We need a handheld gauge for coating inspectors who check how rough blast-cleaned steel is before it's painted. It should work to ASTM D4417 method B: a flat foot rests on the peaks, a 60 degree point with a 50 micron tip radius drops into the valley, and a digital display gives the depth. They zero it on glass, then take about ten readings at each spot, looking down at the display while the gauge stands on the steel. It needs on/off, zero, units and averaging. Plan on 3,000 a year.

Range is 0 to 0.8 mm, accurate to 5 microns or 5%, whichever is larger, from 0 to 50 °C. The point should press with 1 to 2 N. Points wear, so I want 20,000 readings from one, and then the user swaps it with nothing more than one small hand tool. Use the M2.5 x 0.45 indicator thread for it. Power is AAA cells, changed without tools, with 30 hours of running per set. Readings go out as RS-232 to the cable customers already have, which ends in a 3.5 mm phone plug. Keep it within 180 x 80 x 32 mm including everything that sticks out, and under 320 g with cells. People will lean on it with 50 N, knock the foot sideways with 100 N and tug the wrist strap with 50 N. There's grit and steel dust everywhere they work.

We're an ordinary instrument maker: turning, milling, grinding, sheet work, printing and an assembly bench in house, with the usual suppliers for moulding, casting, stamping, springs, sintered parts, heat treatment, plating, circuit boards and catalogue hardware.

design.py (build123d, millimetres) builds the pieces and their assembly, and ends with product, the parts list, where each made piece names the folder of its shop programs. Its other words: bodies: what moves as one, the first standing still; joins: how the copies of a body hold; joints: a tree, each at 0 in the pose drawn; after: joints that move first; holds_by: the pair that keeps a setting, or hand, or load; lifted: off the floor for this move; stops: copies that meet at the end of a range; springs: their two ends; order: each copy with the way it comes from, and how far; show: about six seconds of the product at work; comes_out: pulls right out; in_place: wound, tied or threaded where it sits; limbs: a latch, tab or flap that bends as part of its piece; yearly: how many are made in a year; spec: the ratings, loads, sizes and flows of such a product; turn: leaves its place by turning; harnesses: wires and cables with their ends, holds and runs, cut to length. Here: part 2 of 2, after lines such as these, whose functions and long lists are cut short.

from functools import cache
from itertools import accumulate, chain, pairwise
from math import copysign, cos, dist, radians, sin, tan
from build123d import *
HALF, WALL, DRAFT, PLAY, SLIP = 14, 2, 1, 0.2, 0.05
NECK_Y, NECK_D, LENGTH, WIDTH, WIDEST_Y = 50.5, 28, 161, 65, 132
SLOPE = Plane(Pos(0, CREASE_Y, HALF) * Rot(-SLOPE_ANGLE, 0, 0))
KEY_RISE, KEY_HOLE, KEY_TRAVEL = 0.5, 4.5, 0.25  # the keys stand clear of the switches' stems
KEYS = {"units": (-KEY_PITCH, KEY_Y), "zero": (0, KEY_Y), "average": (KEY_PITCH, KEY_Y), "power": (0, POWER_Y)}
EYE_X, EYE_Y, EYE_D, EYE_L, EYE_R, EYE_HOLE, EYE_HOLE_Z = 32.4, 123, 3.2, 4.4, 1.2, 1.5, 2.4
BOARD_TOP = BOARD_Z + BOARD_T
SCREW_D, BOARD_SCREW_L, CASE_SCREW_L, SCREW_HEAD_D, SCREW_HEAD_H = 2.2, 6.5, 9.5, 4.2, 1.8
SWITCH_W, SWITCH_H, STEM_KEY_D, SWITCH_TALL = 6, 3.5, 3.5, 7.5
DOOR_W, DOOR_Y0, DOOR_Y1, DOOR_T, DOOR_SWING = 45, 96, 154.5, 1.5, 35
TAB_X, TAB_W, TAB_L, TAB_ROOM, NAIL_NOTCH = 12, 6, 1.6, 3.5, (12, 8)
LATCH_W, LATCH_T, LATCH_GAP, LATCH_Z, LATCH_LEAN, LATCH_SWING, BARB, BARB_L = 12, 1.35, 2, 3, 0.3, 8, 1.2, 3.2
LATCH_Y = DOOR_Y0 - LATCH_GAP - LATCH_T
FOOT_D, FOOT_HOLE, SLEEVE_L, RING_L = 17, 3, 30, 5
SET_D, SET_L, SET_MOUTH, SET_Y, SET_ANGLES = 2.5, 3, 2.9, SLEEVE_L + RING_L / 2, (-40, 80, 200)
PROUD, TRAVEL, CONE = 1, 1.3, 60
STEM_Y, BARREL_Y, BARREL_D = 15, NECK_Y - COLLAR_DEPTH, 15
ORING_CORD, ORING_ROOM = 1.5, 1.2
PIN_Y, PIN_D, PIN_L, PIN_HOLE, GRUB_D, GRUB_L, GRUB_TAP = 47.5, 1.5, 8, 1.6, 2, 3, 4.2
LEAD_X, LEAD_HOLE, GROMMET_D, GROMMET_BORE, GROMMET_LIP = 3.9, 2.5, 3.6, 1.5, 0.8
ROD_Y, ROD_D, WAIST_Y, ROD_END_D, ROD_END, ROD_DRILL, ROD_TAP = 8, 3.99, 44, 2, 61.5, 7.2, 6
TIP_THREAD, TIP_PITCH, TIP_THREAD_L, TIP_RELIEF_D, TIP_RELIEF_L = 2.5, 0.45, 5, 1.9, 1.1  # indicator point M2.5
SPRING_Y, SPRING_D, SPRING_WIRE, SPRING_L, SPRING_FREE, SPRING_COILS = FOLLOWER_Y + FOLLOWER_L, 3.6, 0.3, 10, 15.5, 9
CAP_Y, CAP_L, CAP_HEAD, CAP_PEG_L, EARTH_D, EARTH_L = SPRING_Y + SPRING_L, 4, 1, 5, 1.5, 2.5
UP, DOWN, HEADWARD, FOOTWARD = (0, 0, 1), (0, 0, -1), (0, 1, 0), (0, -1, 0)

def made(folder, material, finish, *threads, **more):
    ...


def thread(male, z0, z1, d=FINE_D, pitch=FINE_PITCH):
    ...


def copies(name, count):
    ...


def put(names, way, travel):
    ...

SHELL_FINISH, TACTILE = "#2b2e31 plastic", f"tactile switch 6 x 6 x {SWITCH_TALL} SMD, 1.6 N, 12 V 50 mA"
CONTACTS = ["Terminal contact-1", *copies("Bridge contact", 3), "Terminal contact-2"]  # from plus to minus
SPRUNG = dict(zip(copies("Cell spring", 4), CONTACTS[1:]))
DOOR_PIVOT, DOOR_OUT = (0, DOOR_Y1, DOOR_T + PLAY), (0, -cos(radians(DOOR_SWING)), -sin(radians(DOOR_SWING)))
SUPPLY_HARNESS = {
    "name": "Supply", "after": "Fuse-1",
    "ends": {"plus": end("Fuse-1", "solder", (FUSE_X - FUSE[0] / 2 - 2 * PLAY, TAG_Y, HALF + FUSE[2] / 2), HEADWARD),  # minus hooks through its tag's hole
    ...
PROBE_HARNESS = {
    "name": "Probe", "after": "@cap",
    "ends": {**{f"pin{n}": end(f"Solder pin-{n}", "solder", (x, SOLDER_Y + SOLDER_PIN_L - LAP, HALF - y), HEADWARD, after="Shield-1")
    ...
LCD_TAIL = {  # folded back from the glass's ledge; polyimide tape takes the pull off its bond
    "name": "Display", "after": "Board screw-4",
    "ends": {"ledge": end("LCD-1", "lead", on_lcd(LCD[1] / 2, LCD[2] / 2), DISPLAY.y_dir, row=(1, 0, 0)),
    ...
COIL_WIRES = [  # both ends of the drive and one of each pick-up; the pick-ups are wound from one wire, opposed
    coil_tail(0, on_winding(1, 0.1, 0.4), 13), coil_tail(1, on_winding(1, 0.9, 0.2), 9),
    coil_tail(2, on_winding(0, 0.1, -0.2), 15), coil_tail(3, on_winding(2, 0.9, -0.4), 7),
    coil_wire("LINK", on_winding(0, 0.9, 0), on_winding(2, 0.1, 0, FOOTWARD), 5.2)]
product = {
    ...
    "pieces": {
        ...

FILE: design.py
        "Rod": made("rod", "stainless steel 303", "stainless steel", thread(False, ROD_Y, ROD_Y + ROD_TAP, TIP_THREAD, TIP_PITCH)),
        "Tip holder": made("tip_holder", "stainless steel 17-4PH", "stainless steel",
                           thread(True, ROD_Y + TIP_RELIEF_L, ROD_Y + TIP_THREAD_L, TIP_THREAD, TIP_PITCH)),
        "Point": made("point", "tungsten carbide", "tungsten carbide"),
        "Core": made("core", "ceramic ferrite MnZn", "ceramic ferrite MnZn"),
        "Follower": made("follower", "brass C360", "brass"),
        "Shield": made("shield", "mild steel S235", "zinc steel"),
        "Bobbin": made("bobbin", "PBT-GF30", "black plastic"),
        "Winding": made("winding", "copper winding", "copper"),
        "Spring": made("spring", "stainless steel 304", "stainless steel"),
        "Spring cap": made("spring_cap", "brass C360", "brass"),
        "LCD": {"bought": "five-digit chip-on-glass LCD 46 x 17, I2C, 3.3 V, with flexible tail, 4 ways at 1.0 pitch", "finish": "#9ba084 plastic", "material": "glass", "grams": 5},
        "Switch": {"bought": TACTILE, "finish": "black plastic", "grams": 0.3},
        "Switch stem": {"bought": TACTILE, "finish": "black plastic", "grams": 0.1},
        "Jack": {"bought": "3.5 mm phone jack, SMD, 12 V 1 A", "finish": "dark grey plastic", "grams": 1},
        "Fuse": {"bought": "resettable fuse 1812, SMD, 30 V, 0.2 A hold, 0.4 A trip", "finish": "nickel", "grams": 0.1},
        "Grommet": {"bought": f"silicone sleeve grommet, hole {LEAD_HOLE}, panel {CAP_L + CAP_HEAD}, bore {GROMMET_BORE}", "finish": "black rubber", "material": "silicone", "grams": 0.1},
        "Solder pin": {"bought": "bobbin terminal pin 0.6 x 5.5, tinned", "finish": "nickel", "material": "phosphor bronze"},
        "O-ring": {"bought": f"ORING {BARREL_D}x{ORING_CORD}"},
        "Cell": {"bought": "CELL AAA"},
        "Board screw": {"bought": f"TAPPING {SCREW_D}x{BOARD_SCREW_L}"},
        "Case screw": {"bought": f"TAPPING {SCREW_D}x{CASE_SCREW_L}"},
        "Set screw": {"bought": f"ISO4026 M{SET_D}x{SET_L}"},
        "Grub screw": {"bought": f"ISO4026 M{GRUB_D}x{GRUB_L}"},
        "Stop pin": {"bought": f"ISO2338 {PIN_D}x{PIN_L}"},
    },
    "bodies": {  # ring and sleeve are screwed home on the stem and locked; they count as housing
        "housing": ["Rear shell-1"],
        "plunger": ["Rod-1", "Tip holder-1", "Point-1", "Core-1", "Follower-1"],
        "door": ["Battery door-1"],
        **{f"{key} key": [stem] for key, stem in zip(KEYS, copies("Switch stem", 4))},
    },
    "joins": [
        ["Point-1", "Tip holder-1", "braze"], ["Core-1", "Rod-1", "glue"], ["Follower-1", "Rod-1", "glue"],
        ["Bobbin-1", "Shield-1", "glue"], ["Shield-1", "Stem-1", "glue"], ["Grommet-1", "Spring cap-1", "snap"],
        ["Foot sleeve-1", "Lock ring-1", "glue"], *[["Bobbin-1", name, "overmould"] for name in copies("Solder pin", 4)],
        ["Grub screw-1", "Stem-1", "glue"],  # screwed, with thread lock
        *[[name, "Rear shell-1", "stake"] for name in CONTACTS],  # tags bent over
        *[[spring, name, "solder"] for spring, name in SPRUNG.items()],
        ["Fuse-1", CONTACTS[0], "solder"],
        *[[name, "Bobbin-1", "glue"] for name in copies("Winding", 3)],  # wound on and varnished
        *[[name, "Front shell-1", "glue"] for name in ("Window-1", "LCD-1", "Overlay-1")],  # adhesive film
        *[[name, "Board-1", "solder"] for name in (*copies("Switch", 4), "Jack-1")],
    ],
    "joints": [
        {"name": "tip", "type": "slide", "on": "housing", "moves": "plunger", "at": [0, SLEEVE_L, HALF], "axis": HEADWARD, "range": [0, TRAVEL]},
        *[{"name": key, "type": "slide", "on": "housing", "moves": f"{key} key", "at": [x, y, HALF + BOARD_TOP + SWITCH_H],
           "axis": DOWN, "range": [0, KEY_TRAVEL]} for key, (x, y) in KEYS.items()],
        {"name": "door", "type": "turn-slide", "on": "housing", "moves": "door", "at": DOOR_PIVOT, "axis": DOOR_OUT, "about": [1, 0, 0],
         "range": {"turn": [0, DOOR_SWING], "slide": [0, 2 * TAB_ROOM]}, "after": {"latch": LATCH_SWING, "door.turn": DOOR_SWING},
         "comes_out": True, "holds_by": ["Battery door-1", "Rear shell-1"], "lifted": True},
    ],
    "stops": [{"joint": "tip", "at": at, "between": ["Rod-1", "Stop pin-1"]} for at in (0, TRAVEL)],
    "limbs": [{"name": "latch", "of": "Battery door-1", "box": [[-LATCH_W, LATCH_Y - 2, LATCH_Z], [LATCH_W, DOOR_Y0 - LATCH_GAP / 2, HALF + 1]],
               "at": [0, LATCH_Y + LATCH_T / 2, HALF - LATCH_Z], "axis": [1, 0, 0], "range": [0, LATCH_SWING]}],
    "springs": [{"copy": "Spring-1", "from": ["plunger", [0, SPRING_Y, HALF]], "to": ["housing", [0, SPRING_Y + SPRING_L, HALF]]}],
    "harnesses": [SUPPLY_HARNESS, PROBE_HARNESS, LCD_TAIL, *COIL_WIRES],
    "order": [
        {"group": "tip", "steps": [{"put": ["Tip holder-1"]}, put("Point-1", FOOTWARD, 8)]},
        {"group": "rod", "steps": [{"put": ["Rod-1"]}, put("Core-1", HEADWARD, 15), put("Follower-1", HEADWARD, 8)]},
        {"group": "foot", "steps": [{"put": ["Lock ring-1"]}, put("Foot sleeve-1", FOOTWARD, 15)]},
        {"group": "cap", "steps": [{"put": ["Spring cap-1"]}, put("Grommet-1", HEADWARD, 8)]},
        {"group": "coil", "steps": [  # the leads' plain ends are drawn through the grommet and soldered to the pins on the bench
            {"put": ["Bobbin-1"]}, put(copies("Solder pin", 4), HEADWARD, 8), {"put": copies("Winding", 3), "in_place": "wound"},
            put("Shield-1", FOOTWARD, 20)]},
        {"group": "probe", "steps": [
            {"put": ["Stem-1"]}, put("@coil", HEADWARD, 30), put("@rod", FOOTWARD, 55),
            put("Stop pin-1", UP, 15), put("Grub screw-1", UP, 12), put("@tip", FOOTWARD, 12),
            put("Spring-1", HEADWARD, 15), put("@cap", HEADWARD, 12), put("Grub screw-2", UP, 12), put("O-ring-1", FOOTWARD, 60)]},
        {"group": "board", "steps": [
            {"put": ["Board-1"]}, *[put(list(pair), UP, 10) for pair in zip(copies("Switch", 4), copies("Switch stem", 4))],
            put("Jack-1", DOWN, 10)]},
        {"group": "front", "steps": [  # the LCD's tail is plugged in last, on the board's open side
            {"put": ["Front shell-1"]}, put("Window-1", SLOPE.z_dir, 15), put("LCD-1", DOWN, 20), put("@board", DOWN, 20),
            put(copies("Board screw", 4), DOWN, 20), put("Overlay-1", UP, 10)]},
        *[{"group": f"contact {k + 1}", "steps": [{"put": [name]}, put(spring, HEADWARD if k % 2 else FOOTWARD, 5)]}
          for k, (spring, name) in enumerate(SPRUNG.items())],
        {"put": ["Rear shell-1"]},
        put("Terminal contact-1", DOWN, 20), *[put(f"@contact {k + 1}", DOWN, 20) for k in range(4)],
        put("Fuse-1", UP, 10),
        put("@probe", UP, 25), put("Strap eye-1", UP, 10),
        put("@front", UP, 25), put(copies("Case screw", 4), DOWN, 25),  # plugs and loops go in before the shells close
        put("Collar-1", FOOTWARD, 60), put("@foot", FOOTWARD, 40),
        *[put(name, (sin(radians(a)), 0, cos(radians(a))), 8) for name, a in zip(copies("Set screw", 3), SET_ANGLES)],
        put(copies("Cell", 4), DOWN, 20),  # each is tilted in, minus end first
        {**put("Battery door-1", DOOR_OUT, 20), "turn": {"at": DOOR_PIVOT, "axis": [1, 0, 0], "angle": DOOR_SWING}},
    ],
    "show": [
        {"move": {"power": KEY_TRAVEL}, "seconds": 0.4}, {"move": {"power": 0}, "seconds": 0.3},
        {"move": {"tip": PROUD}, "seconds": 0.8},
        {"move": {"zero": KEY_TRAVEL}, "seconds": 0.4}, {"move": {"zero": 0}, "seconds": 0.3},
        {"move": {"tip": 0}, "seconds": 0.8},
        {"move": {"tip": PROUD - 0.2}, "seconds": 0.8},
        {"move": {"tip": 0}, "seconds": 0.8},
        {"move": {"average": KEY_TRAVEL}, "seconds": 0.4}, {"move": {"average": 0}, "seconds": 0.3},
        {"move": {"units": KEY_TRAVEL}, "seconds": 0.3}, {"move": {"units": 0}, "seconds": 0.2},
    ],
    "spec": {
        "size": [LENGTH + PROUD, WIDTH / 2 + EYE_X + EYE_L, 2 * HALF], "volts": 6, "watts": 0.15,
        "grams": 280,
        "mates": [["Rod-1", "M2.5"], ["Jack-1", "3.5 mm phone plug"], ["Rear shell-1", "IEC R03 cell"]],
        "loads": [{"on": "Foot sleeve-1", "newtons": 50, "way": HEADWARD, "at": [0, 0, HALF]},  # a leaning hand
                  {"on": "Foot sleeve-1", "newtons": 100, "way": DOWN, "at": [0, 0, HALF]},  # a knock
                  {"on": "Strap eye-1", "newtons": 50, "way": [1, 1, 0], "at": [EYE_X + EYE_HOLE_Z, EYE_Y, HALF]}],  # a fall on the strap
        "work": [{"drive": "tip", "by": "hand", "out": "tip", "travel": 0.8, "newtons": 1.4}],  # the measuring range
    },
}
